**Background**

Builders of small model aeroplanes, helicopters and pocket-sized robots need a very light position servo to move control surfaces and linkages. It is an analog servo: it follows the usual pulse every 20 ms, centred at 1.5 ms. It is sold as a low-cost item, 500,000 a year, with everything needed to mount it and connect a pushrod.

**Goals**

- Stall torque of 59 mN m at 4.8 V, equal to 0.6 kg at 10 mm, and steady work at a third of that.
- 600 degrees per second at 4.8 V.
- At least 80 degrees of commanded travel either side of centre.
- Come to rest within 2 degrees of the command.
- Mass of 4.3 g without lead, horns and loose screws.
- Accept 0.7 mm pushrod wire at throws from about 6 to 10 mm, with a choice of one-sided, two-sided and four-way linkages.

**Constraints**

- The body drops into a frame opening of 20.6 x 8.9 mm, which is relieved at one end for the lead. Two 1.7 mm tapping screws, 24 mm apart, hold it to the frame.
- No more than 16 mm behind the frame's face and 12 mm in front of it, without a horn; no more than 31 mm long overall.
- Supply of 4.8 to 6 V from the receiver, drawing no more than 2.4 W when stalled.
- The lead reaches a receiver 130 mm away and plugs onto a standard three-pin servo header: 0.64 mm square pins at 2.54 mm pitch.
- Works from -30 to +60 C, in dry or damp air. It need not keep out water.
- Cost matters a great deal: this is a cheap product, and a user will replace it rather than have it repaired.

The designer's answer:

The opening fixes the plan. I take a body of 20.2 x 8.5 mm, 8.6 with a label on one side, which leaves 0.2 mm at each end and 0.15 mm at each side. Everything else is a fight for height and for tenths of a gram.

The load case is a stalled output at 59 mN m. A link 10 mm out then pulls 5.9 N; at the shortest throw I offer, 5.1 mm, it pulls 59/5.1 = 11.6 N. Users will force the horn by hand as well, and I have no room for a clutch.

**Filling 20 mm of length**

A 6 x 10 mm coreless motor gives 0.5 mN m at stall and 20,500 rpm. The output needs 100 rpm, so the reduction must be close to 200:1.

Lying down, the motor would take 10 of the 18.2 mm between the end walls. The 10.8 mm control board would no longer fit flat beside it, and the drive would have to turn a corner. So the motor stands upright at one end, shaft up, and takes 6 mm. The output stands at the other end with the potentiometer directly below it, and the board lies flat under the potentiometer with 2.05 mm beneath it for its parts.

All shafts are now parallel, and spur gears will do. Five meshes on six separate axes, about 4 mm apart, would need some 20 mm between the first and the last. I fold the train onto four axes instead: motor, pin B, pin A and output, spaced 3.75, 4.1 and 4.2 mm. Gears 2 and 4 share pin A, and gear 3 runs loose on the potentiometer's shaft under the output gear. The teeth are 8:27, 8:26, 9:26, 8:21 and 7:17, which multiply to 202:1.

Four meshes would save a gear, but each would need about 3.8:1. A last pair of 7:26 at the same 4.2 mm has a module of 0.25 instead of 0.35. Its pitch circle alone, 6.6 mm, fills the 6.7 mm bore that the walls allow.

**Finding face width for the teeth**

At stall the output wheel carries 59/2.975 = 20 N on its teeth. Over a 2.8 mm face of module 0.35 that is 20 N/mm2, and with the tooth's form I estimate just under 50 MPa at the root. Gear 4's wheel carries 8.9 N on 1.5 mm of module 0.3 and comes out the same. The earlier faces shrink with the torque: 0.9, 0.6 and 0.6 mm.

These faces add up to 6.4 mm. I get them by sinking the gear deck 2.25 mm below the ears' underside. With the deck level with the ears, only 4.15 mm of face would be left and the root stress would rise to about 75 MPa. Raising the turret by the same 2.25 mm would put the output 12.35 mm in front of the frame, over the limit.

Brass gears would end the strength worry, but the output gear alone is about 125 mm3: 1.1 g in brass against 0.16 g in plastic. So the gears are plastic. Damp nylon yields at 45 to 50 MPa, and acetal falls to 50 or less at 60 C, so a stall would take either to its limit. Gears 2, 3 and 4 and the output gear are therefore PEEK, which yields near 100 MPa, still above 70 at 60 C, and takes up so little water that it keeps its fits on shaft, collar and horn. It is a dear plastic, but the four gears weigh only 0.3 g together. Gear 1 and the motor pinion, with about half the stress or less, are PA6. Nylon swells, so each wheel's teeth are thinned by a further 0.02 mm to stay free; the PEEK wheels keep that room for moulding errors.

**Torque and speed from this motor**

Torque: 0.5 mN m x 202 x 0.9^5 = 60 mN m, if each mesh passes 90%. Speed: 20,500/202 = 101 rpm, or 609 degrees per second, before friction and the time to get moving. Both land on the target with almost nothing in hand. More ratio would cost speed and less would cost torque, so 202 is where they balance.

**Bearings without bearings**

The output's 4.1 mm collar runs in the turret with 0.08 mm of play, and the potentiometer's 1 mm shaft guides it from below in the deck. A ball bearing round that collar would be at least 7 mm across, adding mass and cost in a cheap product. With the shortest horn, pull and tooth force together put roughly 32 N on a collar bearing 4.1 x 1.05 mm, about 7.5 MPa. The turns are slow, but polycarbonate is a poor bearing, so the wear test must cover the collar too.

Gears 1, 2 and 4 run with 0.03 mm of play on steel pins shut in blind holes, so no pin needs a press fit in polycarbonate, which crazes. Every gear but the pressed-on motor pinion has 0.05 mm of end play at its thrust faces. A push on the horn goes through gear 3 into the deck, and a pull goes into the turret. The potentiometer's shaft floats 0.2 mm, so neither reaches its track.

The potentiometer is keyed to the output by a flat, with a small crush rib to take out play. It therefore measures the horn and not some earlier gear. Its track spans 220 degrees; a lug on the output meets stops in the cover at 95 degrees either side, and the controller stays within 90.

**Three mouldings that open straight**

At 500,000 a year the case and gears are injection moulded. The case is clear blue polycarbonate, split into top cover, middle case and bottom cover, each drawn straight along the output axis with 0.6 degrees of draft. Upright walls are mostly 1 mm, and floor, deck, roof and ears about 1.05 mm. The walls are relieved round the wheels, down to about 0.73 mm in the end wall beside gear 3.

The ears are part of the top cover, which also carries the output bearing, so an upward pull, and most of a side pull, goes straight to the frame. A push takes the longer way, through the deck and the two case screws. The worst pull, across the body on the single horn, acts 11.4 mm above the frame and twists each ear with 11.6 x 11.4/2 = 66 N mm. On a section of 8.5 x 1.05 mm that is about 23 MPa of shear. Polycarbonate yields in shear near 35 MPa, less when hot, but the corner where ear meets wall is sharp, so the ears aren't shown to last. They need a radius there, and a test under repeated pulls at 60 C.

Two 0.8 x 16 mm screws on one diagonal run up from the base and form 2.4 mm of thread in the top cover. Pegs on the other diagonal set the parts to each other. Apart from the motor pinion, the gears are gated at three points in sunk pockets under the wheel, to fill evenly round the bore. Bores are held to 0.01 mm either way and gear centres to a 0.03 mm zone, with core pins ground to suit after the first shots.

I buy the motor, potentiometer, pins, screws, and the lead with its crimped plug. The board holds a controller, a reversing bridge with a current limit and a 3.3 V regulator. The 150 mm ribbon leaves through a slot at the lower seam, where a rib squeezes it by a fifth, so a tug does not go straight to the solder.

Four nylon horns cover the linkages: long, short double, cross and single, with 0.8 mm holes from 5.1 to 11.6 mm.

**Putting it together**

The pinion is pressed on the motor first. At 2.29 mm it passes the 2.62 mm hole in the deck, so motor and pinion go in from below as one unit. The potentiometer follows, and both are glued. Pins go in from above, then gears 1 to 4 in order, the output gear, grease and the top cover. The soldered board, bottom cover and screws close it from below. Undoing two screws opens the gears again; the motor stays glued in.

**Check against the brief**

- Stall torque, 59 mN m: 60 by calculation at room temperature, to be tested. At 60 C the winding's resistance is about 16% higher, which leaves some 52, so the faster winding below must make that up as well.
- Steady work at a third: tooth stress is about 17 MPa, against the 70 that hot PEEK bears once; lasting wear and motor heating to be tested before I call it met.
- 600 degrees per second: missed. It is 609 unloaded at best, and friction will eat those 9, so the motor needs a faster winding, matched to the train's measured drag; it will draw more current.
- Travel: met, 90 degrees each way with pulses from 0.5 to 2.5 ms; a transmitter that sends only 1 to 2 ms gets 45, so I ask the buyer which pulses count.
- Rest within 2 degrees: missed if the horn is shaken, to be tested under a steady pull. I estimate 1.9 degrees of lost motion in the teeth and 3.6 with all bearings rocked; the potentiometer sees it, but the horn can still shake within it. Closer fits would bind, so I ask the buyer: may the 2 degrees count under a steady pull?
- 4.3 g: the parts add up to between 4.3 and 4.4 g with some 2 g of case, so on paper it just misses; to be weighed. The bottom cover's floor and walls must shed 0.1 g, with ribs left beside the board so that it cannot slip off its ledges; how thin they still mould has to be tried.
- Pushrods: met, with 0.8 mm holes for the 0.7 mm wire, four horns and throws from 5.1 to 11.6 mm.
- Opening and screws: met, 20.2 x 8.6 mm in 20.6 x 8.9, with 2 mm holes 24 mm apart; two mounting screws and a horn screw are supplied. Depths of 14.4 and 10.1 mm and length of 28 mm: met, against 16, 12 and 31.
- Supply of 4.8 to 6 V: met. A free stall at 6 V would pull a quarter harder and put about 62 MPa on the teeth, too near the limit of hot PEEK. So the bridge holds the motor to the current for 59 mN m, set by the measured pull and near 0.3 A with this winding if each mesh passes 90%; the extra pull at 6 V is lost.
- Stall power: met. The bridge's limit makes it 0.3 A x 6 V = 1.8 W with this winding, plus a few hundredths for the logic. A free stall would take 0.375 A x 6 V = 2.25 W at room temperature, but start near 2.8 W at -30 C, where the winding's resistance is about a fifth lower. The limit is never set above 0.39 A, or 2.34 W; the faster winding must need no more than that for 59 mN m, to be tested, since a train that drags more than I guess could rule that out.
- Lead and header: met, 150 mm with some 146 outside the case for the 130 needed, and three sockets at 2.54 mm for 0.64 mm pins.
- Temperature and damp: to be tested. In a stall the PEEK teeth carry just under 50 MPa and bear more than 70 when damp and at 60 C, so they should hold; how they wear on each other, and whether all fits stay free from -30 to +60 C, only a test can show.
- Cost: not costed; the PEEK gears, with the plastic lost in their runners, are the first thing to price.

Some weak spots stay open. A forced horn can still strip the train; whether that will do is for the buyer to say. The stop lug bears on less than 0.6 mm2, near 40 MPa at stall. The web between a case-screw hole and gear 3's relief is only 0.37 mm. And the gears depend on moulding fits closer than ordinary work: at a usual 0.05 mm, some would bind. The first shots must prove the fits and the web, and a hot stall the lug, or it needs more area.

The model that follows doesn't have the faster motor, the lighter cover or the ears' radius yet. Release waits for all three, the wear test of the gears, the other tests above, a costing and the buyer's answers.

design.py (build123d, millimetres) builds the pieces and their assembly, and ends with product, the parts list, where each made piece names the folder of its shop programs. Its other words: bodies: what moves as one, the first standing still; joins: how the copies of a body hold; joints: a tree, each at 0 in the pose drawn; stops: copies that meet at the end of a range; couples: gears, screws, belts and cables; cables: drawn only; order: each copy with the way it comes from, and how far; show: about six seconds of the product at work; beside: lies by the product; yearly: how many are made in a year; spec: the ratings, loads, sizes and flows of such a product; drives: what moves each axis; tools: tool points with their payload; tolerances: datums, sizes and fits that matter, by piece. Part 1 of 2:

FILE: design.py
"""GH-sub-micro analog servo, with its four horns and three loose screws."""

from math import acos, atan2, cos, degrees, pi, radians, sin, tan

from build123d import *


# Case
LENGTH = 20.2
WIDTH = 8.5
CORNER_R = 0.5  # leaves a full wall outside the case screws
WALL, PLATE = 1, 1.05  # upright walls; floor, deck and roof. They feed the short thinner places beside wheels and screws
DRAFT = 0.6  # degrees
SHUT_OFF = 3  # degrees, where steel shuts on steel
EDGE_R = 0.3
INSIDE_R = 0.2
LEAD_IN = 0.15
LOWER_SEAM = 6.1
UPPER_SEAM = 14.4  # also the ears' underside
DECK = 12.15  # the gear deck is sunk in the middle case, behind the label
UNDER_DECK = DECK - PLATE
TUB_WALL = 1.3  # above the deck, between the reliefs for the wheels
ROOF = 19
ROOF_KINK_X = 3.8  # the roof falls from here to the motor end
ROOF_SLOPE = 16  # degrees
TURRET_TOP = 21.7
TURRET_R = 4.4  # a full wall round the output wheel
LOBE_R = 2.75
TURRET_INSET = 0.05  # of its flats, from the case's outline
OUTPUT_ROOM_R, WHEEL_ROOM_R, PINION_ROOM_R = 3.35, 3.4, 1.8  # the walls are relieved round the gears
CEILING = TURRET_TOP - PLATE
UNDER_ROOF = ROOF - PLATE
PIN_BOSS_D = 1.9
PIN_BOSS_A_TOP = 22.4
PIN_BOSS_B_TOP = 19.9
EAR_SPAN = 28
EAR_END_R = 5
EAR_THICK = PLATE  # as the roof
EAR_HOLE_D = 2
EAR_HOLE_PITCH = 24

# Corners: two screws on one diagonal, two pegs on the other
POST_X, POST_Y = 8.85, 3  # set in so that a full wall runs round the corner
POST_FACE_X, POST_FACE_Y, POST_R = 7.95, 1.45, 0.5  # the posts' inner corner
SCREW_POSTS = [(-POST_X, -POST_Y), (POST_X, POST_Y)]
PEG_POSTS = [(-POST_X, POST_Y), (POST_X, -POST_Y)]
PEG_D, PEG_PLAY = 0.85, 0.05  # the pegs set the case parts to each other
PEG_LENGTH = 1
PEG_HOLE_DEPTH = 3
NOTCH_X = 7.8  # where the bottom cover's corner notches begin
NOTCH_Y = 2.1
NOTCH_R = 1
NOTCH_DEPTH = 0.8
CASE_SCREW_D = 0.8
CASE_SCREW_PITCH = 0.3
CASE_SCREW_LENGTH = 16
CASE_SCREW_THREAD = 4
CASE_SCREW_HEAD_D = 1.6
CASE_SCREW_HEAD = 0.6
CASE_SCREW_CLEAR_D = 0.9
CASE_SCREW_PILOT_D = 0.64
PILOT_TOPS = [18.3, 17.05]  # at the output end, at the motor end

# Axes, all along z on the case's middle plane
OUTPUT_X = -5.9
PIN_A_X = -1.7
PIN_B_X = 2.4
MOTOR_X = 6.15
TRAVEL = 95  # degrees from centre to each stop
COMMANDED = 90  # degrees from centre that the controller allows

# Gear train, 202:1: (teeth, module, profile shift, tip diameter, root diameter)
# Every mesh has a contact ratio of 1.2 or more, and keeps 1 with its centres opened by 0.09, about the sum of all plays and tolerances.
MOTOR_PINION, WHEEL_1 = (8, 0.22, 0.3, 2.29, 1.3), (27, 0.22, -0.8, 6.1, 5.1)
PINION_1, WHEEL_2 = (8, 0.25, 0.2, 2.59, 1.52), (26, 0.25, -0.82, 6.56, 5.5)
PINION_2, WHEEL_3 = (9, 0.25, 0, 2.78, 1.72), (26, 0.25, -0.66, 6.53, 5.51)
PINION_3, WHEEL_4 = (8, 0.3, 0.1, 3.08, 1.82), (21, 0.3, -0.56, 6.42, 5.22)
PINION_4, OUTPUT_WHEEL = (7, 0.35, 0.3, 3.32, 1.86), (17, 0.35, -0.3, 6.42, 4.98)
PRESSURE_ANGLE = 25
BACKLASH = 0.015  # half off the pinion's teeth, half off the wheel's
SWELL_ROOM = 0.02  # more backlash, all off the wheel's teeth, for nylon to swell into; in the PEEK meshes it takes up moulding errors
RUNNING_PLAY = 0.03
END_PLAY = 0.05  # at each thrust face
CLEAR = 0.2  # between pieces that must not touch
TIP_ROOM = 0.12  # round the wheels' tips
SLIP = 0.1  # between pieces that only go together
# Face widths, and the underside of each wheel
FACE_1, FACE_2, FACE_3, FACE_4, OUTPUT_FACE = 0.6, 0.6, 0.9, 1.5, 2.8
WHEEL_GAP = 0.25  # more than end play and tilt let two wheels close
GEAR_1_Z = DECK + CLEAR
GEAR_2_Z = GEAR_1_Z + FACE_1 + WHEEL_GAP
GEAR_3_Z = GEAR_2_Z + FACE_2 + WHEEL_GAP
GEAR_4_Z = GEAR_3_Z + FACE_3 + WHEEL_GAP
OUTPUT_Z = GEAR_4_Z + FACE_4 + WHEEL_GAP
RING = 0.1  # a smooth thrust ring ends each pinion
GEAR_1_HEIGHT = 2.5  # its pinion runs on past wheel 2, for a long bore
GEAR_2_HEIGHT = GEAR_4_Z - END_PLAY - GEAR_2_Z
GEAR_3_HEIGHT = OUTPUT_Z - END_PLAY - GEAR_3_Z
GEAR_4_HEIGHT = OUTPUT_Z + OUTPUT_FACE + RING - GEAR_4_Z
GEAR_1_TOP, GEAR_4_TOP = GEAR_1_Z + GEAR_1_HEIGHT, GEAR_4_Z + GEAR_4_HEIGHT
PINION_FACE = 2.4  # of the motor's pinion, which begins at the deck's face
PINION_POST_D = 1.6  # hangs from the roof and keeps that pinion in mesh
HUB_D, BOSS_D = 2.4, 3.1  # thrust faces in deck and cover: low ones, and tall ones with a full wall round the axle
PIN_A_D, PIN_A_LENGTH, PIN_A_Z = 1, 10, 11.4  # both pins end above the pockets of motor and potentiometer
PIN_B_D, PIN_B_LENGTH, PIN_B_Z = 0.8, 8, 11.1
PIN_END_ROOM = 0.3  # over each pin: ISO 2338 lets it be 0.25 too long
PIN_PLAY = 0.01  # a push fit in deck and cover: no press, since PC crazes; the blind holes shut the pins in
PINION_PRESS, OUTPUT_PRESS = 0.02, 0.03  # these only centre the gears; the shafts' flats carry the torque
CRUSH_D, CRUSH = 0.3, 0.04  # a rib in the output's bore presses flat on flat, so the feedback has no play
CENTRE_ZONE = 0.03  # tolerance of position for the gears' centres, which one ground insert sets in each mould
BORE_BAND = [-0.01, 0.01]  # on their bores and the collar: precision moulding, with core pins ground to suit after the first shots
THRUST_PLACE = 0.02  # plus or minus, on the height of a thrust face
GATE_R, GATE_POCKET_D, GATE_POCKET = 1.8, 0.8, 0.2  # three pockets under each wheel, and one in the motor's pinion, sink the gates

# Output
COLLAR_D = 4.1
COLLAR_PLAY = 0.08  # between two moulded faces
SHOULDER_D = 4.5  # meets the turret's top if the output is pulled; a push goes through gear 3 into the deck
SPLINE_Z = 22.5
SPLINE_TOP = 24.5
SPLINE_D = 3.7
SPLINE_ROOT_D = 3.4
SPLINE_TEETH = 24
SPLINE_PRESS = 0.03  # the horns push on snugly
HORN_SCREW_PILOT_D = 1.2
HORN_SCREW_PILOT_DEPTH = 3.7
LUG_R = 3.2  # stop lug on the output wheel
LUG_WIDTH = 1.6
STOP_R = SHOULDER_D / 2 + SLIP  # stops under the turret's top reach in to here
STOP_WIDTH, STOP_LENGTH = 1.3, 1.2

# Coreless motor 6 x 10
MOTOR_D = 6
MOTOR_LENGTH = 10
MOTOR_Z = UNDER_DECK - MOTOR_LENGTH
MOTOR_PILOT_D, MOTOR_PILOT = 2.6, 0.7  # its bearing boss, which the deck centres
MOTOR_CAP_D, MOTOR_CAP = 3.2, 0.7  # the rear cap's boss; tabs and wires lie round it, inside the can's outline, at any turn of the motor
MOTOR_SHAFT_D = 0.8
MOTOR_SHAFT_FLAT = 0.6  # thickness left at the flat
MOTOR_SHAFT_OUT = 2.7
MOTOR_TAB_R, MOTOR_TAB_ANGLE, MOTOR_TAB_Z = 2.7, 145, 0.45  # the tabs' tips, from the middle of the rear cap
MOTOR_POCKET_DEPTH = 4
MOTOR_SEAT_D, MOTOR_SEAT_DEPTH = 3.7, 0.15  # in the bottom cover's floor, under the motor
GLUE_PLAY = 0.1
UNIT_PLAY = 0.05  # of the shafts inside motor and potentiometer

# Potentiometer 5 kilohm
POT_D = 6
POT_HEIGHT = 3.2
POT_POCKET_DEPTH = 2.4
POT_ANGLE = 220  # degrees from end to end of its track
POT_SHAFT_D = 1  # runs in the deck and carries gear 3
POT_SHAFT_FLAT = 0.8  # thickness left at the flat
POT_FLAT_Z, POT_SHAFT_TOP = 17.3, 19.4
POT_FLOAT = 0.2  # the shaft's end float, more than the gears' end play, so no thrust reaches the track
POT_KEY_D, POT_KEY_Y, POT_KEY = 0.9, 2.2, 0.7
POT_TAG_X, POT_TAG_PITCH, POT_TAG = 1.7, 1.6, 1.2
DECK_HOLES = [(OUTPUT_X, 0, POT_SHAFT_D + RUNNING_PLAY), (OUTPUT_X, POT_KEY_Y, POT_KEY_D + GLUE_PLAY), (MOTOR_X, 0, MOTOR_PILOT_D + 2 * PIN_PLAY)]

# Control board, parts facing down
BOARD_LENGTH = 10.8
BOARD_WIDTH = 6.1
BOARD_THICK = 0.8
BOARD_X = -2.4
BOARD_Z = 3.2
BOARD_TOP = BOARD_Z + BOARD_THICK
BOARD_CORNER_R = 0.5
BOARD_PLAY = 0.15
LEDGE_XS, LEDGE_Y = [-5.3, 2.9], 2.6  # under the board's edges, where it has no parts
BOARD_STOP_Y = 2.2  # stops at the board's motor end
RIB = 0.6
PRONG_X, PRONG_LENGTH, PRONG_THICK = 0.2, 1.4, 1.2  # keep the board on its ledges
# Solder pads, from the board's middle, as seen from above
LEAD_PAD_X, LEAD_PAD_PITCH = -4.35, 1.3
POT_PAD_X = -2.2
MOTOR_PAD_X, MOTOR_PAD_Y = 4.4, 2.1
WIRE_D = 0.45

# Lead: three cores of 28 AWG, 150 mm
CORE_D = 0.85
LEAD_Z = BOARD_TOP + CORE_D / 2
LEAD_SLOT = 3 * CORE_D + 0.1
GRIP, GRIP_WIDTH = 0.17, 0.5  # a rib on the slot's tongue squeezes the lead by a fifth

# JR servo plug: three sockets for 0.64 mm square pins
PLUG_PITCH = 2.54
PLUG_LENGTH = 14
PLUG_WIDTH = 7.7
PLUG_THICK = 2.6
PLUG_GRIP_LENGTH = 5
PLUG_GRIP_WIDTH = 8
PLUG_WINDOW_END = 10.5
PLUG_FINGER_END = 8.3
PLUG_FINGER_WIDTH = 1.4
PLUG_SKIN = 0.4
PLUG_CELL = 1.9
PLUG_NOSE = 0.8
PLUG_PIN = 0.64
CRIMP_X = 3.5
PLUG_AT, PLUG_ANGLE = (0.6, 10.6), 51  # x and z of its rear, lying on the label

# Labels
FILM = 0.1
LABEL_LENGTH, LABEL_HEIGHT, LABEL_Z = 15.2, 10, 8.3
LABEL_CORNER_R = 0.2
STICKER_D, STICKER_X = 7.2, 0.8
FLOOR = PLATE + FILM

# Horns
HORN_SOCKET_DEPTH = 1.8
HORN_FLOOR = 0.6  # under the screw's head
HORN_RECESS_D = 3
HORN_SCREW_CLEAR_D = 1.6
HORN_EDGE_R = 0.15
LINK_HOLE_D = 0.8
EJECTOR_R, EJECTOR_D, EJECTOR_MARK = 4.4, 1.8, 0.05  # round marks on two opposite arms
# For each: (hub diameter, height, thickness of the arms), radius of their tips, link holes from the axis
LONG_HORN, LONG_TIP_R, LONG_HOLES = (5.3, 3, 0.9), 1.35, [7.6, 9.6, 11.6]
SHORT_HORN, SHORT_TIP_R, SHORT_HOLES = (5.7, 3.4, 1.1), 1.65, [6.9]
CROSS_HORN, CROSS_TIP_R, CROSS_HOLES = (5.3, 3.3, 1.2), 1.65, [6.3]
SINGLE_HORN, SINGLE_TIP_R, SINGLE_HOLES = (5.5, 3.5, 0.8), 1.45, [5.1]
CROSS_FILLET = 1

# Loose tapping screws: (thread, pitch, length)
MOUNTING_SCREW = (1.7, 0.6, 7)
HORN_SCREW = (1.5, 0.6, 3.8)
PAN_HEAD_D = 2.7
PAN_HEAD = 1.2

UP = (Align.CENTER, Align.CENTER, Align.MIN)
DOWN = (Align.CENTER, Align.CENTER, Align.MAX)


def level(z):
    return Plane.XY.offset(z)


def polar(r, angle):
    return (r * cos(angle), r * sin(angle))


def case_outline(z):
    with BuildSketch(level(z)) as outline:
        RectangleRounded(LENGTH, WIDTH, CORNER_R)
    return outline.sketch


def corners(z, x, y, radius):
    """All that lies beyond x and y, in each of the four corners."""
    with BuildSketch(level(z)) as four:
        with GridLocations(2 * x + WIDTH, 2 * y + WIDTH, 2, 2):
            RectangleRounded(WIDTH, WIDTH, radius)
    return four.sketch


def case_room(z, end=LENGTH / 2 - WALL, wall=WALL):
    """The inside of a case part at its seam, as far as x = end: four walls, and a post in each corner."""
    with BuildSketch(level(z)) as room:
        with Locations((end, 0)):
            Rectangle(LENGTH / 2 - wall + end, WIDTH - 2 * wall, align=(Align.MAX, Align.CENTER))
        add(corners(0, POST_FACE_X, POST_FACE_Y, POST_R), mode=Mode.SUBTRACT)
    return room.sketch


def above_slope(drop):
    """All that lies above the falling part of the roof, or above a face so far under it."""
    with BuildSketch(Plane.XZ) as wedge:
        with Locations(Location((ROOF_KINK_X, ROOF - drop / cos(radians(ROOF_SLOPE))), -ROOF_SLOPE)):
            Rectangle(LENGTH, WIDTH, align=(Align.CENTER, Align.MIN))
    return wedge.sketch


def pocket_block(x, radius, way):
    """Fills one end of the middle case round a pocket of that radius; way is the end's side."""
    near, end, side = x - way * (radius + WALL), way * (LENGTH - WALL) / 2, (WIDTH - WALL) / 2
    with BuildSketch(level(UNDER_DECK)) as block:
        half = [(near, -0.6 * radius), (near + way * (side - 0.6 * radius), -side), (end, -side)]
        Polygon(*(half + [(a, -b) for a, b in half[::-1]])[::way], align=None)
    return block.sketch


def hub(x, z, side=0, d=BOSS_D):
    """A thrust hub round an axle; with side, only the half of it that lies that way along x."""
    with BuildSketch(level(z)) as outline, Locations((x, 0)):
        Circle(d / 2)
        if side:
            with Locations((side * d, 0)):
                Rectangle(2 * d, 2 * d, mode=Mode.INTERSECT)
    return outline.sketch


def corner_holes(z):
    """Holes down from the seam at z: through for the case screws, blind for the pegs of the part above."""
    with BuildPart() as holes:
        with Locations(*[(*post, z) for post in SCREW_POSTS]):
            Cylinder(CASE_SCREW_CLEAR_D / 2, z, align=DOWN)
        with BuildSketch(level(z)), Locations(*PEG_POSTS):
            Circle((PEG_D + PEG_PLAY) / 2)
        extrude(amount=-PEG_HOLE_DEPTH, taper=DRAFT)
    return holes.part


def lead_slot(z, x=0, play=0):
    """The slot for the lead, seen along x, from height z up to the lower seam."""
    foot, top = (LEAD_SLOT / 2 - play + (height - BOARD_TOP) * tan(radians(SHUT_OFF)) for height in (z, LOWER_SEAM))
    with BuildSketch(Plane.YZ.offset(x)) as slot:
        Polygon((-foot, z), (foot, z), (top, LOWER_SEAM), (-top, LOWER_SEAM), align=None)
    return slot.sketch


def teeth(gear, z):
    """Involute spur teeth, the first on +x, with rounded roots."""
    count, module, shift, tip_d, root_d = gear
    is_wheel = count > 12
    alpha, pitch_r, tip_r, root_r = radians(PRESSURE_ANGLE), module * count / 2, tip_d / 2, root_d / 2
    base_r = pitch_r * cos(alpha)
    start_r, foot_r = max(base_r, root_r + 0.4 * module), root_r + 0.2 * module
    thick = module * (pi / 2 + 2 * shift * tan(alpha)) - BACKLASH / 2 - (SWELL_ROOM if is_wheel else 0)

    def half(r):
        return thick / (2 * pitch_r) + tan(alpha) - alpha - tan(acos(base_r / r)) + acos(base_r / r)

    # A wheel's flank is one arc, a pinion's more curved flank two. Below it the gap narrows, more so in a wheel, whose mate has sharp tips
    arcs, narrowing = ([(0, 0.4, 1)], 0.7) if is_wheel else ([(0, 0.12, 0.35), (0.35, 0.65, 1)], 0.9)
    flanks = [[start_r + part * (tip_r - start_r) for part in arc] for arc in arcs]
    step = 2 * pi / count
    foot = step / 2 - narrowing * (step / 2 - half(start_r))
    with BuildSketch(level(z)) as outline:
        with BuildLine():
            for at in (k * step for k in range(count)):
                for side in (-1, 1):
                    Line(polar(foot_r, at + side * foot), polar(start_r, at + side * half(start_r)))
                    for flank in flanks:
                        ThreePointArc([polar(r, at + side * half(r)) for r in flank])
                Line(polar(tip_r, at - half(tip_r)), polar(tip_r, at + half(tip_r)))
                ThreePointArc(polar(foot_r, at + foot), polar(root_r, at + step / 2), polar(foot_r, at + step - foot))
        make_face()
    return outline.sketch


def spline(z, press=0):
    """The serration of the output, shared with the horns' sockets."""
    step = 2 * pi / SPLINE_TEETH
    tooth = [(SPLINE_ROOT_D, -0.4), (SPLINE_D, -0.12), (SPLINE_D, 0.12), (SPLINE_ROOT_D, 0.4)]
    with BuildSketch(level(z)) as outline:
        Polygon(*[polar((d - press) / 2, (k + part) * step) for k in range(SPLINE_TEETH) for d, part in tooth], align=None)
    return outline.sketch


def d_shape(d, flat, z, press=0):
    """A shaft at its flat, or the bore that is pressed on it."""
    with BuildSketch(level(z)) as outline:
        Circle((d - press) / 2)
        with Locations((flat - d / 2 - press / 2, 0)):
            Rectangle(d, 2 * d, align=(Align.MIN, Align.CENTER), mode=Mode.SUBTRACT)
    return outline.sketch


def make_top_cover():
    with BuildPart() as turret:
        with BuildSketch(level(UNDER_ROOF)) as lobes:
            with Locations((OUTPUT_X, 0)):
                Circle(TURRET_R)
            Rectangle(LENGTH - 2 * TURRET_INSET, WIDTH - 2 * TURRET_INSET, mode=Mode.INTERSECT)
            fillet([v for v in lobes.vertices() if abs(v.Y) > 1], LOBE_R)
            with Locations((PIN_A_X, 0)):
                Circle(LOBE_R)
        extrude(amount=TURRET_TOP - UNDER_ROOF)
        draft(turret.faces().sort_by(Axis.Z)[1:-1], level(UNDER_ROOF), DRAFT)
        fillet(turret.edges().group_by(Axis.Z)[-1], EDGE_R)
    with BuildPart() as cover:
        extrude(case_outline(UPPER_SEAM), ROOF - UPPER_SEAM, taper=DRAFT)
        extrude(above_slope(0), WIDTH, both=True, mode=Mode.SUBTRACT)
        fillet([e for e in cover.edges() if e.bounding_box().min.Z > UPPER_SEAM + 1], EDGE_R)
        add(turret.part)
        # Ears
        with BuildSketch(level(UPPER_SEAM)):
            SlotOverall(EAR_SPAN, 2 * EAR_END_R)
            Rectangle(EAR_SPAN + 1, WIDTH, mode=Mode.INTERSECT)
        extrude(amount=EAR_THICK, taper=DRAFT)
        with Locations((-EAR_HOLE_PITCH / 2, 0, UPPER_SEAM), (EAR_HOLE_PITCH / 2, 0, UPPER_SEAM)):
            Cylinder(EAR_HOLE_D / 2, EAR_THICK, align=UP, mode=Mode.SUBTRACT)
        # Gear room
        with BuildPart(mode=Mode.SUBTRACT) as room:
            extrude(case_room(UPPER_SEAM), UNDER_ROOF - UPPER_SEAM, taper=DRAFT)
            extrude(above_slope(PLATE), WIDTH, both=True, mode=Mode.SUBTRACT)
            fillet(room.edges() - room.edges().group_by(Axis.Z)[0], INSIDE_R)
        for x, r, top in ((OUTPUT_X, OUTPUT_ROOM_R, CEILING), (PIN_A_X, WHEEL_ROOM_R, UNDER_ROOF), (PIN_A_X, PINION_ROOM_R, CEILING)):
            with BuildPart(mode=Mode.SUBTRACT) as room:
                with BuildSketch(level(top)), Locations((x, 0)):
                    Circle(r)
                extrude(amount=UPPER_SEAM - top, taper=-DRAFT)
                fillet(room.edges().group_by(Axis.Z)[-1], INSIDE_R)
        # Stops for the output's lug
        with BuildSketch(level(CEILING)):
            for side in (-1, 1):
                with Locations(Location((OUTPUT_X, 0), side * (180 - TRAVEL))), Locations((STOP_R, -side * (LUG_WIDTH + STOP_WIDTH) / 2)):
                    Rectangle(STOP_LENGTH, STOP_WIDTH, align=(Align.MIN, Align.CENTER))
        extrude(amount=GEAR_4_TOP - CEILING)
        # Output bearing
        with Locations((OUTPUT_X, 0, CEILING)):
            Cylinder((COLLAR_D + COLLAR_PLAY) / 2, PLATE, align=UP, mode=Mode.SUBTRACT)
        # Thrust faces: a bridge across the lobe over gear 4; over gear 1 a hub, of which one half runs on down past wheel 4
        bridge_z, hub_z = GEAR_4_TOP + END_PLAY, GEAR_1_TOP + END_PLAY
        with Locations((PIN_A_X, 0, bridge_z)):
            Box(HUB_D, 2 * PINION_ROOM_R + INSIDE_R, CEILING - bridge_z, align=UP)
        extrude(hub(PIN_B_X, UNDER_ROOF), OUTPUT_Z - UNDER_ROOF)
        extrude(hub(PIN_B_X, OUTPUT_Z, 1), hub_z - OUTPUT_Z)
        # Post over the motor's pinion
        with BuildSketch(level(DECK + PINION_FACE + CLEAR)), Locations((MOTOR_X, 0)):
            Circle(PINION_POST_D / 2)
        extrude(amount=UNDER_ROOF - DECK - PINION_FACE - 2 * CLEAR, taper=-DRAFT)
        # Blind bosses for the pins' upper ends
        for x, d, end, mouth, foot, top in ((PIN_A_X, PIN_A_D, PIN_A_Z + PIN_A_LENGTH, bridge_z, TURRET_TOP, PIN_BOSS_A_TOP),
                                            (PIN_B_X, PIN_B_D, PIN_B_Z + PIN_B_LENGTH, hub_z, ROOF, PIN_BOSS_B_TOP)):
            with BuildPart() as boss:
                with Locations((x, 0, foot)):
                    Cylinder(PIN_BOSS_D / 2, top - foot, align=UP)
                fillet(boss.edges().sort_by(Axis.Z)[-1], EDGE_R)
            with Locations(Location((x, 0, mouth), (180, 0, 0))):
                CounterSinkHole((d + PIN_PLAY) / 2, d / 2 + LEAD_IN, end + PIN_END_ROOM - mouth, 60)
        # Pilot holes and pegs
        for post, top in zip(SCREW_POSTS, PILOT_TOPS):
            with Locations(Location((*post, UPPER_SEAM), (180, 0, 0))):
                CounterSinkHole(CASE_SCREW_PILOT_D / 2, CASE_SCREW_D / 2, top - UPPER_SEAM, 60)
        with Locations(*[(*post, UPPER_SEAM) for post in PEG_POSTS]):
            Cylinder(PEG_D / 2, PEG_LENGTH, align=DOWN)
        chamfer(cover.edges().group_by(Axis.Z)[0], LEAD_IN)
    return cover.part


def make_middle_case():
    with BuildPart() as case:
        extrude(case_outline(LOWER_SEAM), UPPER_SEAM - LOWER_SEAM, taper=DRAFT)
        with BuildPart(mode=Mode.SUBTRACT) as room:
            extrude(case_room(LOWER_SEAM, MOTOR_X + WALL), UNDER_DECK - LOWER_SEAM, taper=DRAFT)
            fillet(room.edges() - room.edges().group_by(Axis.Z)[0], INSIDE_R)
        # Floors of the pins' seats, pockets for motor and potentiometer
        for x, d, foot in ((PIN_A_X, PIN_A_D, PIN_A_Z), (PIN_B_X, PIN_B_D, PIN_B_Z)):
            with Locations((x, 0, foot - PLATE)):
                Cylinder(d / 2 + WALL, UNDER_DECK - foot + PLATE, align=UP)
        for x, d, depth, way in ((MOTOR_X, MOTOR_D, MOTOR_POCKET_DEPTH, 1), (OUTPUT_X, POT_D, POT_POCKET_DEPTH, -1)):
            extrude(pocket_block(x, d / 2, way), depth, dir=(0, 0, -1), taper=DRAFT)
            with BuildPart(mode=Mode.SUBTRACT) as pocket:
                with BuildSketch(level(UNDER_DECK)), Locations((x, 0)):
                    Circle((d + GLUE_PLAY) / 2)
                extrude(amount=LOWER_SEAM - UNDER_DECK, taper=-DRAFT)
                fillet(pocket.edges().group_by(Axis.Z)[-1], EDGE_R)
        # Tub for the fast gears, relieved round their wheels
        with BuildPart(mode=Mode.SUBTRACT) as tub:
            extrude(case_room(UPPER_SEAM, LENGTH / 2 - TUB_WALL, TUB_WALL), DECK - UPPER_SEAM, taper=DRAFT)
            fillet(tub.edges() - tub.edges().group_by(Axis.Z)[-1], INSIDE_R)
        for x, wheel, z in ((PIN_B_X, WHEEL_1, GEAR_1_Z), (PIN_A_X, WHEEL_2, GEAR_2_Z), (OUTPUT_X, WHEEL_3, GEAR_3_Z)):
            with Locations((x, 0, z - LEAD_IN)):
                Cylinder(wheel[3] / 2 + TIP_ROOM, UPPER_SEAM, align=UP, mode=Mode.SUBTRACT)
        # Thrust hubs under gears 1, 2 and 3; the second stands clear of wheel 1, and half of the third runs on up past wheel 2
        extrude(hub(PIN_B_X, DECK, d=HUB_D), GEAR_1_Z - END_PLAY - DECK)
        with BuildSketch(level(DECK)):
            add(hub(PIN_A_X, 0))
            with Locations((PIN_B_X, 0)):
                Circle(WHEEL_1[3] / 2 + TIP_ROOM, mode=Mode.SUBTRACT)
        extrude(amount=GEAR_2_Z - END_PLAY - DECK)
        extrude(hub(OUTPUT_X, DECK), GEAR_2_Z - WHEEL_GAP - DECK)
        extrude(hub(OUTPUT_X, DECK, -1), GEAR_3_Z - END_PLAY - DECK)
        # Seats of the pins, bearing of the potentiometer's shaft, hole for its key, seat of the motor's pilot
        for x, d, foot, gear_z in ((PIN_A_X, PIN_A_D, PIN_A_Z, GEAR_2_Z), (PIN_B_X, PIN_B_D, PIN_B_Z, GEAR_1_Z)):
            with Locations((x, 0, gear_z - END_PLAY)):
                CounterSinkHole((d + PIN_PLAY) / 2, d / 2 + SLIP, gear_z - END_PLAY - foot, 60)
        for x, y, d in DECK_HOLES:
            with Locations(Location((x, y, UNDER_DECK), (180, 0, 0))):
                CounterSinkHole(d / 2, d / 2 + SLIP, UPPER_SEAM - UNDER_DECK, 60)
        # Corner holes and pegs
        add(corner_holes(UPPER_SEAM), mode=Mode.SUBTRACT)
        with Locations(*[(*post, LOWER_SEAM) for post in PEG_POSTS]):
            Cylinder(PEG_D / 2, PEG_LENGTH, align=DOWN)
        chamfer(case.edges().group_by(Axis.Z)[0], LEAD_IN)
        # Ribs that run on as prongs: they enter the bottom cover and stand over the board
        rib_y = WIDTH / 2 - WALL - 0.1 - PRONG_THICK / 2
        with BuildSketch(level(LOWER_SEAM)), Locations((PRONG_X, rib_y + 0.1), (PRONG_X, -rib_y - 0.1)):
            Rectangle(PRONG_LENGTH, PRONG_THICK + 0.2)
        extrude(amount=UNDER_DECK - LOWER_SEAM, taper=-DRAFT)
        with BuildSketch(level(LOWER_SEAM)), Locations((PRONG_X, rib_y), (PRONG_X, -rib_y)):
            Rectangle(PRONG_LENGTH, PRONG_THICK)
        extrude(amount=BOARD_TOP + CLEAR - LOWER_SEAM, taper=DRAFT)
        # Tongue that closes the lead's slot, and the rib that grips the lead
        extrude(lead_slot(BOARD_TOP + CORE_D, -LENGTH / 2, SLIP), WALL, dir=(1, 0, 0))
        with Locations(((WALL - LENGTH) / 2, 0, BOARD_TOP + CORE_D)):
            Box(GRIP_WIDTH, LEAD_SLOT - 2 * SLIP, GRIP, align=DOWN)
    return case.part


def make_bottom_cover():
    with BuildPart() as cover:
        extrude(case_outline(LOWER_SEAM), -LOWER_SEAM, taper=DRAFT)
        fillet(cover.edges().group_by(Axis.Z)[0], EDGE_R)
        extrude(corners(0, NOTCH_X, NOTCH_Y, NOTCH_R), NOTCH_DEPTH, mode=Mode.SUBTRACT)
        with BuildPart(mode=Mode.SUBTRACT) as room:
            extrude(case_room(LOWER_SEAM, MOTOR_X + WALL), FLOOR - LOWER_SEAM, taper=DRAFT)
            fillet(room.edges() - room.edges().group_by(Axis.Z)[-1], INSIDE_R)
            extrude(corners(0, NOTCH_X - RIB, NOTCH_Y - RIB, NOTCH_R + RIB), NOTCH_DEPTH + RIB, mode=Mode.SUBTRACT)
        # Ledges under the board, and stops at its end
        with BuildSketch(level(FLOOR)):
            with Locations(*[(x, side * (LEDGE_Y + WALL / 2)) for x in LEDGE_XS for side in (-1, 1)]):
                Rectangle(RIB, WALL)
        extrude(amount=BOARD_Z - FLOOR)
        with BuildSketch(level(FLOOR)):
            with Locations((BOARD_X + BOARD_LENGTH / 2 + BOARD_PLAY, 0)):
                Rectangle(MOTOR_D / 2, WIDTH - WALL, align=(Align.MIN, Align.CENTER))
            Rectangle(LENGTH, 2 * BOARD_STOP_Y, mode=Mode.SUBTRACT)
        extrude(amount=BOARD_TOP - FLOOR)
        # Relief round the motor, and a shallow seat under it
        with BuildSketch(level(FLOOR)), Locations((MOTOR_X, 0)):
            Circle(MOTOR_D / 2 + SLIP)
        extrude(amount=LOWER_SEAM, taper=-DRAFT, mode=Mode.SUBTRACT)
        with Locations((MOTOR_X, 0, FLOOR)):
            Cylinder(MOTOR_SEAT_D / 2, MOTOR_SEAT_DEPTH, align=DOWN, mode=Mode.SUBTRACT)
        # Slot for the lead
        extrude(lead_slot(BOARD_TOP), LENGTH / 2 + 1, dir=(-1, 0, 0), mode=Mode.SUBTRACT)
        # Corner holes
        add(corner_holes(LOWER_SEAM), mode=Mode.SUBTRACT)
        # Seat that keeps the sticker flush
        with Locations((STICKER_X, 0, 0)):
            Cylinder(STICKER_D / 2 + FILM, FILM, align=UP, mode=Mode.SUBTRACT)
    return cover.part


def compound_gear(wheel, face, pinion, height, axle_d):
    """A wheel on z = 0 with its pinion and a thrust ring above it, running loose on an axle."""
    with BuildPart() as gear:
        extrude(teeth(wheel, 0), face)
        extrude(teeth(pinion, face), height - RING - face)
        Cylinder(pinion[4] / 2 - RUNNING_PLAY, height, align=UP)
        with Locations(Rot(180, 0, 0)):
            CounterSinkHole((axle_d + RUNNING_PLAY) / 2, axle_d / 2 + SLIP, height, 60)
        with PolarLocations(GATE_R, 3):
            Cylinder(GATE_POCKET_D / 2, GATE_POCKET, align=UP, mode=Mode.SUBTRACT)
    return gear.part


def make_gear_1():
    return compound_gear(WHEEL_1, FACE_1, PINION_1, GEAR_1_HEIGHT, PIN_B_D)


def make_gear_2():
    return compound_gear(WHEEL_2, FACE_2, PINION_2, GEAR_2_HEIGHT, PIN_A_D)


def make_gear_3():
    return compound_gear(WHEEL_3, FACE_3, PINION_3, GEAR_3_HEIGHT, POT_SHAFT_D)


def make_gear_4():
    return compound_gear(WHEEL_4, FACE_4, PINION_4, GEAR_4_HEIGHT, PIN_A_D)


def make_motor_pinion():
    """Its closed end on z = 0; the blind bore is pressed on the flat of the motor's shaft."""
    with BuildPart() as pinion:
        extrude(teeth(MOTOR_PINION, 0), PINION_FACE)
        extrude(d_shape(MOTOR_SHAFT_D, MOTOR_SHAFT_FLAT, PINION_FACE, PINION_PRESS), DECK - UNDER_DECK - MOTOR_SHAFT_OUT, mode=Mode.SUBTRACT)
        Cylinder(GATE_POCKET_D / 2, GATE_POCKET, align=UP, mode=Mode.SUBTRACT)
    return pinion.part


def make_output_gear():
    shoulder, collar, top = CEILING - END_PLAY - OUTPUT_Z, SPLINE_Z - OUTPUT_Z, SPLINE_TOP - OUTPUT_Z
    with BuildPart() as gear:
        extrude(teeth(OUTPUT_WHEEL, 0), OUTPUT_FACE)
        # Shoulder and stop lug; the lug's outer edge is broken to pass the turret's inside fillet
        with BuildSketch():
            Rectangle(LUG_R, LUG_WIDTH, align=(Align.MAX, Align.CENTER))
            Circle(LUG_R, mode=Mode.INTERSECT)
            Circle(SHOULDER_D / 2)
        extrude(amount=shoulder)
        chamfer(gear.edges().group_by(Axis.Z)[-1].sort_by(Axis.X)[0], LEAD_IN)
        # Collar, which runs in the turret, and spline with its lead-in
        with Locations((0, 0, shoulder)):
            Cylinder(COLLAR_D / 2, collar - shoulder, align=UP)
        chamfer(gear.edges().group_by(Axis.Z)[-1], LEAD_IN)
        extrude(spline(collar), top - collar)
        with BuildSketch(Plane.XZ):
            Polygon((SPLINE_D / 2 - 2 * EDGE_R, top + EDGE_R), (SPLINE_D / 2 + EDGE_R, top - 2 * EDGE_R), (SPLINE_D / 2 + EDGE_R, top + EDGE_R), align=None)
        revolve(axis=Axis.Z, mode=Mode.SUBTRACT)
        with PolarLocations(GATE_R, 3):
            Cylinder(GATE_POCKET_D / 2, GATE_POCKET, align=UP, mode=Mode.SUBTRACT)
        # Bore for the potentiometer's shaft, round at its mouth, then keyed, with a crush rib; the shaft's step and end stay clear of it
        key_z, bore_z = POT_FLAT_Z + CLEAR - OUTPUT_Z, POT_SHAFT_TOP + CLEAR - OUTPUT_Z
        with Locations(Rot(180, 0, 0)):
            CounterSinkHole((POT_SHAFT_D - OUTPUT_PRESS) / 2, POT_SHAFT_D / 2 + SLIP, key_z, 60)
        extrude(d_shape(POT_SHAFT_D, POT_SHAFT_FLAT, key_z, OUTPUT_PRESS), bore_z - key_z, mode=Mode.SUBTRACT)
        with Locations((CRUSH - (POT_SHAFT_D + CRUSH_D) / 2, 0, key_z)):
            Cylinder(CRUSH_D / 2, bore_z - key_z, align=UP)
        # Pilot hole for the horn screw
        with Locations((0, 0, top)):
            Hole(HORN_SCREW_PILOT_D / 2, HORN_SCREW_PILOT_DEPTH)
    return gear.part


def horn(arms, sizes, holes, count):
    """Arms on z = 0, the splined socket facing up."""
    hub_d, height, thick = sizes
    with BuildPart() as part:
        extrude(arms, thick)
        with BuildSketch():
            Circle(hub_d / 2)
        extrude(amount=height, taper=DRAFT)
        fillet(part.edges().group_by(Axis.Z)[-1], HORN_EDGE_R)
        # Socket with its lead-in, recess and hole for the horn screw, link holes
        extrude(spline(height, SPLINE_PRESS), -HORN_SOCKET_DEPTH, mode=Mode.SUBTRACT)
        with Locations((0, 0, height)):
            Cone(SPLINE_ROOT_D / 2 - 0.1, SPLINE_D / 2 + 0.05, EDGE_R, align=DOWN, mode=Mode.SUBTRACT)
        Cylinder(HORN_RECESS_D / 2, height - HORN_SOCKET_DEPTH - HORN_FLOOR, align=UP, mode=Mode.SUBTRACT)
        Hole(HORN_SCREW_CLEAR_D / 2)
        for r in holes:
            with PolarLocations(r, count):
                Hole(LINK_HOLE_D / 2)
        if count > 1:
            with Locations((0, 0, thick)), PolarLocations(EJECTOR_R, 2):
                Cylinder(EJECTOR_D / 2, EJECTOR_MARK, align=DOWN, mode=Mode.SUBTRACT)
    return part.part


def make_long_horn():
    root_r, reach = LONG_HORN[0] / 2 - 0.05, LONG_HOLES[-1]
    tip_x, tip_y = polar(LONG_TIP_R, acos((root_r - LONG_TIP_R) / reach))
    with BuildSketch() as arms:
        with BuildLine():
            Line((0, root_r), (reach + tip_x, tip_y))
            ThreePointArc((reach + tip_x, tip_y), (reach + LONG_TIP_R, 0), (reach + tip_x, -tip_y))
            Line((reach + tip_x, -tip_y), (0, -root_r))
            mirror(about=Plane.YZ)
        make_face()
    return horn(arms.sketch, LONG_HORN, LONG_HOLES, 2)


def make_short_horn():
    with BuildSketch() as arms:
        SlotCenterToCenter(2 * SHORT_HOLES[-1], 2 * SHORT_TIP_R)
    return horn(arms.sketch, SHORT_HORN, SHORT_HOLES, 2)


def make_cross_horn():
    with BuildSketch() as arms:
        for turn in (0, 90):
            SlotCenterToCenter(2 * CROSS_HOLES[-1], 2 * CROSS_TIP_R, rotation=turn)
        fillet(arms.vertices().sort_by_distance((0, 0, 0))[:4], CROSS_FILLET)
    return horn(arms.sketch, CROSS_HORN, CROSS_HOLES, 4)


def make_single_horn():
    with BuildSketch() as arm:
        SlotCenterPoint((SINGLE_HOLES[-1] / 2, 0), (SINGLE_HOLES[-1], 0), 2 * SINGLE_TIP_R)
    return horn(arm.sketch, SINGLE_HORN, SINGLE_HOLES, 1)


def make_board():
    with BuildPart() as board:
        with BuildSketch():
            RectangleRounded(BOARD_LENGTH, BOARD_WIDTH, BOARD_CORNER_R)
        extrude(amount=BOARD_THICK)
    return board.part


def make_label():
    with BuildPart() as label:
        with BuildSketch():
            RectangleRounded(LABEL_LENGTH, LABEL_HEIGHT, LABEL_CORNER_R)
        extrude(amount=FILM)
    return label.part


def make_sticker():
    with BuildPart() as sticker:
        Cylinder(STICKER_D / 2, FILM, align=UP)
    return sticker.part


def make_motor_can():
    """Its front face on z = 0, with the bearing boss above; two solder tabs stand out from the boss of the rear cap."""
    with BuildPart() as can:
        Cylinder(MOTOR_D / 2, MOTOR_LENGTH - MOTOR_CAP, align=DOWN)
        fillet(can.edges().filter_by(GeomType.CIRCLE), EDGE_R)
        Cylinder(MOTOR_CAP_D / 2, MOTOR_LENGTH, align=DOWN)
        Cylinder(MOTOR_PILOT_D / 2, MOTOR_PILOT, align=UP)
        chamfer(can.edges().sort_by(Axis.Z)[-1], SLIP)
        with Locations((0, 0, MOTOR_PILOT)):
            Hole((MOTOR_SHAFT_D + UNIT_PLAY) / 2, MOTOR_LENGTH + MOTOR_PILOT - 1.5)
        with Locations(*[Location((0, 0, MOTOR_TAB_Z - MOTOR_LENGTH), (0, 0, side * MOTOR_TAB_ANGLE)) for side in (-1, 1)]):
            Box(MOTOR_TAB_R, 0.6, 0.2, align=(Align.MIN, Align.CENTER, Align.CENTER))
    return can.part


def make_motor_shaft():
    flat = MOTOR_PILOT + SLIP
    with BuildPart() as shaft:
        with Locations((0, 0, flat)):
            Cylinder(MOTOR_SHAFT_D / 2, flat + MOTOR_LENGTH - 1.6, align=DOWN)
        extrude(d_shape(MOTOR_SHAFT_D, MOTOR_SHAFT_FLAT, flat), MOTOR_SHAFT_OUT - flat)
        chamfer(shaft.edges().group_by(Axis.Z)[-1], 0.1)
    return shaft.part


def make_potentiometer_body():
    """Its front face on z = 0, with a key pin, and three solder tags behind."""
    with BuildPart() as body:
        Cylinder(POT_D / 2, POT_HEIGHT, align=DOWN)
        chamfer(body.edges().filter_by(GeomType.CIRCLE), EDGE_R)
        Hole((POT_SHAFT_D + UNIT_PLAY) / 2, POT_HEIGHT - WALL)
        with Locations((0, POT_KEY_Y, 0)):
            Cylinder(POT_KEY_D / 2, POT_KEY, align=UP)
        with Locations((POT_TAG_X, 0, -POT_HEIGHT)), GridLocations(0, POT_TAG_PITCH, 1, 3):
            Box(0.2, 0.6, POT_TAG, align=DOWN)
    return body.part


def make_potentiometer_shaft():
    foot, flat = WALL + POT_FLOAT - POT_HEIGHT, POT_FLAT_Z - UNDER_DECK
    with BuildPart() as shaft:
        with Locations((0, 0, foot)):
            Cylinder(POT_SHAFT_D / 2, flat - foot, align=UP)
        extrude(d_shape(POT_SHAFT_D, POT_SHAFT_FLAT, flat), POT_SHAFT_TOP - UNDER_DECK - flat)
        chamfer(shaft.edges().group_by(Axis.Z)[-1], LEAD_IN)
    return shaft.part


def make_pin(d, length):
    with BuildPart() as pin:
        Cylinder(d / 2, length, align=UP)
        chamfer(pin.edges().filter_by(GeomType.CIRCLE), d / 10)
    return pin.part


def make_pin_a():
    return make_pin(PIN_A_D, PIN_A_LENGTH)


def make_pin_b():
    return make_pin(PIN_B_D, PIN_B_LENGTH)


def pan_head(d, height):
    """A pan head on z = 0, with its cross recess."""
    with BuildPart() as head:
        Cylinder(d / 2, height, align=UP)
        fillet(head.edges().sort_by(Axis.Z)[-1], height / 2)
        for plane in (Plane.XZ, Plane.YZ):
            with BuildSketch(plane):
                Polygon((-0.3 * d, height), (-0.1 * d, 0.3 * height), (0.1 * d, 0.3 * height), (0.3 * d, height), align=None)
            extrude(amount=0.07 * d, both=True, mode=Mode.SUBTRACT)
    return head.part


def make_case_screw():
    with BuildPart() as screw:
        Cylinder(CASE_SCREW_D / 2, CASE_SCREW_LENGTH, align=DOWN)
        chamfer(screw.edges().sort_by(Axis.Z)[0], LEAD_IN)
        add(pan_head(CASE_SCREW_HEAD_D, CASE_SCREW_HEAD))
    return screw.part


def tapping_screw(d, pitch, length):
    """A pointed screw with a pan head."""
    # The coarse thread as rings
    outline = [(0, 0), (0.37 * d, 0)]
    for k in range(1, round(length / pitch)):
        z = -k * pitch
        point = min(1, (length + z) / (1.1 * d))
        outline += [(0.35 * d * point, z + 0.3 * pitch), (0.5 * d * point, z + 0.05 * pitch), (0.5 * d * point, z - 0.05 * pitch), (0.33 * d * point, z - 0.3 * pitch)]
    with BuildPart() as screw:
        with BuildSketch(Plane.XZ):
            Polygon(*outline, (0.05, -length), (0, -length), align=None)
        revolve(axis=Axis.Z)
        add(pan_head(PAN_HEAD_D, PAN_HEAD))
    return screw.part


def make_mounting_screw():
    return tapping_screw(*MOUNTING_SCREW)


def make_horn_screw():
    return tapping_screw(*HORN_SCREW)


def make_plug_housing():
    """From its rear at x = 0 to its mouth; the windows face +z."""
    start = (Align.MIN, Align.CENTER, Align.MIN)
    cells = [(0, k * PLUG_PITCH, 0) for k in (-1, 0, 1)]
    with BuildPart() as housing:
        Box(PLUG_LENGTH, PLUG_WIDTH, PLUG_THICK, align=start)
        chamfer(housing.edges().filter_by(Axis.X).group_by(Axis.Z)[0], 0.5)  # polarity
        chamfer(housing.edges().filter_by(Axis.Z).group_by(Axis.X)[-1], 0.3)
        Box(PLUG_GRIP_LENGTH, PLUG_GRIP_WIDTH, PLUG_THICK, align=start)
        with Locations((0, 0, PLUG_SKIN)), Locations(*cells):
            Box(PLUG_LENGTH - PLUG_NOSE, PLUG_CELL, PLUG_THICK - 2 * PLUG_SKIN, align=start, mode=Mode.SUBTRACT)
        # Window, with a latch finger over each contact
        with BuildSketch(level(PLUG_THICK)), Locations((PLUG_GRIP_LENGTH, 0)):
            Rectangle(PLUG_WINDOW_END - PLUG_GRIP_LENGTH, 2 * PLUG_PITCH + PLUG_CELL, align=start[:2])
            with Locations(*cells):
                Rectangle(PLUG_FINGER_END - PLUG_GRIP_LENGTH, PLUG_FINGER_WIDTH, align=start[:2], mode=Mode.SUBTRACT)
        extrude(amount=-PLUG_SKIN, mode=Mode.SUBTRACT)
        with Locations((PLUG_FINGER_END - 0.8, 0, PLUG_THICK - 2 * PLUG_SKIN)), Locations(*cells):
            Box(0.8, PLUG_FINGER_WIDTH, PLUG_SKIN, align=start)
        # Funnels for the pins
        with BuildSketch(Plane.YZ.offset(PLUG_LENGTH)), Locations((0, PLUG_THICK / 2)), GridLocations(PLUG_PITCH, 0, 3, 1):
            Rectangle(1.6, 1.6)
        extrude(amount=-PLUG_NOSE, taper=22, mode=Mode.SUBTRACT)
    return housing.part


def make_plug_contact():
    """A crimp socket in the housing's middle cell."""
    start = (Align.MIN, Align.CENTER, Align.CENTER)
    height, front = PLUG_THICK - 2 * PLUG_SKIN, PLUG_LENGTH - PLUG_NOSE
    with BuildPart() as contact:
        # Latch box, socket and crimp barrel on one spine
        with Locations((PLUG_FINGER_END, 0, PLUG_THICK / 2)):
            Box(1, PLUG_CELL - 0.1, height, align=start)
            Box(front - PLUG_FINGER_END, 1.1, 1.3, align=start)
        fillet(contact.edges().filter_by(Axis.X), 0.25)
        with Locations((CRIMP_X - 1, 0, PLUG_SKIN + 0.2)):
            Box(front - CRIMP_X + 1, 1, 0.4, align=start)
        with BuildSketch(Plane.YZ.offset(CRIMP_X)), Locations((0, PLUG_THICK / 2 - 0.15)):
            RectangleRounded(PLUG_CELL - 0.2, 1.2, 0.4)
        extrude(amount=3.5)
        with Locations((PLUG_FINGER_END, 0, PLUG_THICK / 2)):
            Box(front, PLUG_PIN, PLUG_PIN, align=start, mode=Mode.SUBTRACT)
    return contact.part


def meshed(gear, turn, follower):
    """The turn at which follower, on the +x side of gear, meshes with it; or on its -x side, if both tooth counts are even or both odd."""
    return (180 - gear[0] * turn) / follower[0] + 180


def lying(x, y, heading):
    d, pitch, length = MOUNTING_SCREW
    tilt = atan2((PAN_HEAD_D - d) / 2, length - 1.1 * d)
    return Location((x, y, PAN_HEAD_D / 2 * cos(tilt)), (0, 0, heading)) * Rot(0, degrees(tilt) - 90, 0)

GEAR_4_TURN = meshed(OUTPUT_WHEEL, 0, PINION_4)
GEAR_3_TURN = meshed(WHEEL_4, GEAR_4_TURN + 180, PINION_3) + 180
GEAR_2_TURN = meshed(WHEEL_3, GEAR_3_TURN, PINION_2)
GEAR_1_TURN = meshed(WHEEL_2, GEAR_2_TURN, PINION_1)
PINION_TURN = meshed(WHEEL_1, GEAR_1_TURN, MOTOR_PINION)
PLUG = Location((PLUG_AT[0], -WIDTH / 2 - FILM, PLUG_AT[1]), (90, 0, PLUG_ANGLE))

if __name__ == "__main__":
    case_screw, mounting_screw, contact = make_case_screw(), make_mounting_screw(), make_plug_contact()
    assembly = Compound(children=[
        Location((0, 0, 0)) * make_middle_case(),  # Middle case-1
        Location((0, 0, 0)) * make_top_cover(),  # Top cover-1
        Location((0, 0, 0)) * make_bottom_cover(),  # Bottom cover-1
        *[Location((*post, NOTCH_DEPTH), (180, 0, 0)) * case_screw for post in SCREW_POSTS],  # Case screw
        Location((MOTOR_X, 0, UNDER_DECK)) * make_motor_can(),  # Motor can-1
        Location((MOTOR_X, 0, UNDER_DECK), (0, 0, PINION_TURN)) * make_motor_shaft(),  # Motor shaft-1
        Location((MOTOR_X, 0, DECK + PINION_FACE), (180, 0, -PINION_TURN)) * make_motor_pinion(),  # Motor pinion-1
        Location((PIN_A_X, 0, PIN_A_Z)) * make_pin_a(),  # Gear pin A-1
        Location((PIN_B_X, 0, PIN_B_Z)) * make_pin_b(),  # Gear pin B-1
        Location((PIN_B_X, 0, GEAR_1_Z), (0, 0, GEAR_1_TURN)) * make_gear_1(),  # First gear-1
        Location((PIN_A_X, 0, GEAR_2_Z), (0, 0, GEAR_2_TURN)) * make_gear_2(),  # Second gear-1
        Location((OUTPUT_X, 0, GEAR_3_Z), (0, 0, GEAR_3_TURN)) * make_gear_3(),  # Third gear-1
        Location((PIN_A_X, 0, GEAR_4_Z), (0, 0, GEAR_4_TURN)) * make_gear_4(),  # Fourth gear-1
        Location((OUTPUT_X, 0, OUTPUT_Z)) * make_output_gear(),  # Output gear-1
        Location((OUTPUT_X, 0, UNDER_DECK)) * make_potentiometer_body(),  # Potentiometer body-1
        Location((OUTPUT_X, 0, UNDER_DECK)) * make_potentiometer_shaft(),  # Potentiometer shaft-1
        Location((BOARD_X, 0, BOARD_TOP), (180, 0, 0)) * make_board(),  # Control board-1
        Location((0, -WIDTH / 2, LABEL_Z), (90, 0, 0)) * make_label(),  # Side label-1
        Location((STICKER_X, 0, 0)) * make_sticker(),  # Base sticker-1
        PLUG * make_plug_housing(),  # Plug housing-1
        *[PLUG * Location((0, k * PLUG_PITCH, 0)) * contact for k in (-1, 0, 1)],  # Plug contact
        Location((-20, -10, 0), (0, 0, 110)) * make_long_horn(),  # Long horn-1
        Location((15.1, -13.3, 0), (0, 0, 31)) * make_short_horn(),  # Short horn-1
        Location((2.3, -13.6, 0), (0, 0, 4)) * make_cross_horn(),  # Cross horn-1
        Location((-5.6, -18.2, 0), (0, 0, 221)) * make_single_horn(),  # Single horn-1
        lying(-15, -11.8, -73) * mounting_screw,  # Mounting screw-1
        lying(4.5, -5.7, 6) * mounting_screw,  # Mounting screw-2
        Location((-0.7, -17.1, PAN_HEAD), (180, 0, 0)) * make_horn_screw(),  # Horn screw-1
    ])

# The lead's middle line: out through the slot, then twice round the case and under itself
LEAD_PATH = [
    (-8.6, 0, LEAD_Z), (-10.1, 0, LEAD_Z), (-11.9, -1.1, 4.4), (-12.1, -3.5, 5.1), (-10.4, -5.6, 6.2), (-7, -6.8, 6.8), (0, -7.5, 7.4), (7, -7, 8.2),
    (10.6, -4.8, 8.4), (11.5, 0, 8.5), (10.6, 4.3, 8.7), (7, 4.9, 8.9), (-7, 4.9, 9.4),
    (-10.6, 4.3, 9.5), (-11.4, 0, 9.6), (-10.9, -4.4, 9.6), (-7.2, -7.6, 9.3), (0.2, -8.5, 7.8), (7.5, -7.7, 6),
    (11, -4.8, 5.6), (11.9, 0, 5.7), (10.6, 4.3, 5.9), (7, 4.9, 6.1), (-7, 4.9, 6.6),
    (-10.5, 4.3, 6.7), (-11, 0, 6.8), (-10.5, -4.3, 7), (-7, -5.2, 7.4), (-3.5, -5.6, 8.2),
]
# From the black core to the white one: the ribbon leaves flat, runs on edge, and twists over before the plug
LEAD_ACROSS = [(0, 1, 0), (0, 1, 0), (-0.6, 0.5, -0.6), (-0.3, 0, -1), *[(0, 0, -1)] * (len(LEAD_PATH) - 5), (0, -1, 0)]
POT_LOOP = [(-3.1, 7), (-1.7, 8), (-0.1, 8.2), (0.6, 7.1), (-0.4, 6.2), (-2.2, 6.1), (-3.7, 6), (-4.5, 5.2)]  # x and z
MOTOR_LOOP = [(1.5, -1.7, 1.7, False), (-0.5, -1.4, 1.7, True), (-1.2, 0, 1.7, True), (-0.6, 1.8, 1.7, True), (0.9, 2.3, 2.2, False)]


def through(points):
    """A cable's points on the case, each heading midway between the way in and the way out."""
    steps = [(b - a).normalized() for a, b in zip(points, points[1:])]
    ways = [(a + b).normalized() for a, b in zip([steps[0], *steps], [*steps, steps[-1]])]
    return [["case", [round(v, 2) for v in point], [round(v, 3) for v in way]] for point, way in zip(points, ways)]


def lead_core(k):
    """From its pad to its crimp: k is -1 for ground, 0 for the supply and 1 for the signal."""
    pad = Vector(BOARD_X + LEAD_PAD_X, k * LEAD_PAD_PITCH, LEAD_Z)
    ribbon = [Vector(point) + Vector(way).normalized() * k * CORE_D for point, way in zip(LEAD_PATH, LEAD_ACROSS)]
    plug = [(PLUG * Location((x, k * PLUG_PITCH, PLUG_THICK / 2))).position for x in (-0.5, 1, CRIMP_X)]
    return through([pad, *ribbon, *plug])


def pot_wire(k):
    """From its tag to its pad, with a loop that lets the board swing out."""
    tag, pad = (OUTPUT_X + POT_TAG_X, UNDER_DECK - POT_HEIGHT - POT_TAG), (BOARD_X + POT_PAD_X, BOARD_TOP + WIRE_D / 2)
    return through([Vector(x, k * POT_TAG_PITCH, z) for x, z in (tag, *POT_LOOP, pad)])


def motor_wire(k):
    """From its tab, in a loop under the board, to the pad on the other side; the two loops cross one above the other."""
    tab = Vector(MOTOR_X, 0, MOTOR_Z + MOTOR_TAB_Z) + polar(MOTOR_TAB_R, radians(-k * MOTOR_TAB_ANGLE))
    pad = Vector(BOARD_X + MOTOR_PAD_X, k * MOTOR_PAD_Y, BOARD_Z - WIRE_D / 2)
    loop = [Vector(x, k * y, z + (k * WIRE_D / 2 if crossing else 0)) for x, y, z, crossing in MOTOR_LOOP]
    return through([tab, *loop, pad])


def hinge(name, x, z):
    return {"name": name, "type": "hinge", "on": "case", "moves": name, "at": [x, 0, z], "axis": [0, 0, 1]}


def mesh(follows, drive, pinion, wheel, between):
    return {"follows": follows, "drive": drive, "ratio": -wheel[0] / pinion[0], "between": between}


def close_fits(datum, bores, faces):
    """Seen from the datum face: points in the bores that set the gears' centres, and on the faces that set their end play."""
    features = [{"at": list(point), "size": BORE_BAND, "position": CENTRE_ZONE} for point in bores]
    return {"datums": [list(datum)], "features": features + [{"at": list(point), "place": THRUST_PLACE} for point in faces]}


def gear_fits(height, axle_d):
    """A compound gear's bore and its thrust ring, from its underside."""
    return close_fits((HUB_D / 2, 0, 0), [(0, 0, height / 2)], [(axle_d / 2 + CLEAR, 0, height)])


def put(copies, side, travel):
    return {"put": copies, "from": [0, 0, side], "travel": travel}


CLEAR_BLUE = "clear #1c68f0 plastic"
MILKY = "#ecebe6 plastic"
BEIGE = "#b8a58a plastic"  # PEEK's own colour
MOTOR = "coreless motor 6 x 10, D shaft 0.8, 4.8 V, 20500 rpm, stall 0.3 A and 0.5 mN m"
POTENTIOMETER = f"servo potentiometer 6 mm, 5k linear, {POT_ANGLE} deg, D shaft 1"
SEAM_POINT = (0, WIDTH / 2 - WALL / 2, UPPER_SEAM)
SERVO_PLUG = "JR servo plug on its 150 mm lead, 3 crimp sockets at 2.54 mm, 3 A"
LOOSE = ["Long horn-1", "Short horn-1", "Cross horn-1", "Single horn-1", "Mounting screw-1", "Mounting screw-2", "Horn screw-1"]

product = {
    "name": "GH-sub-micro analog servo, 4.3 g",
    "yearly": 500000,
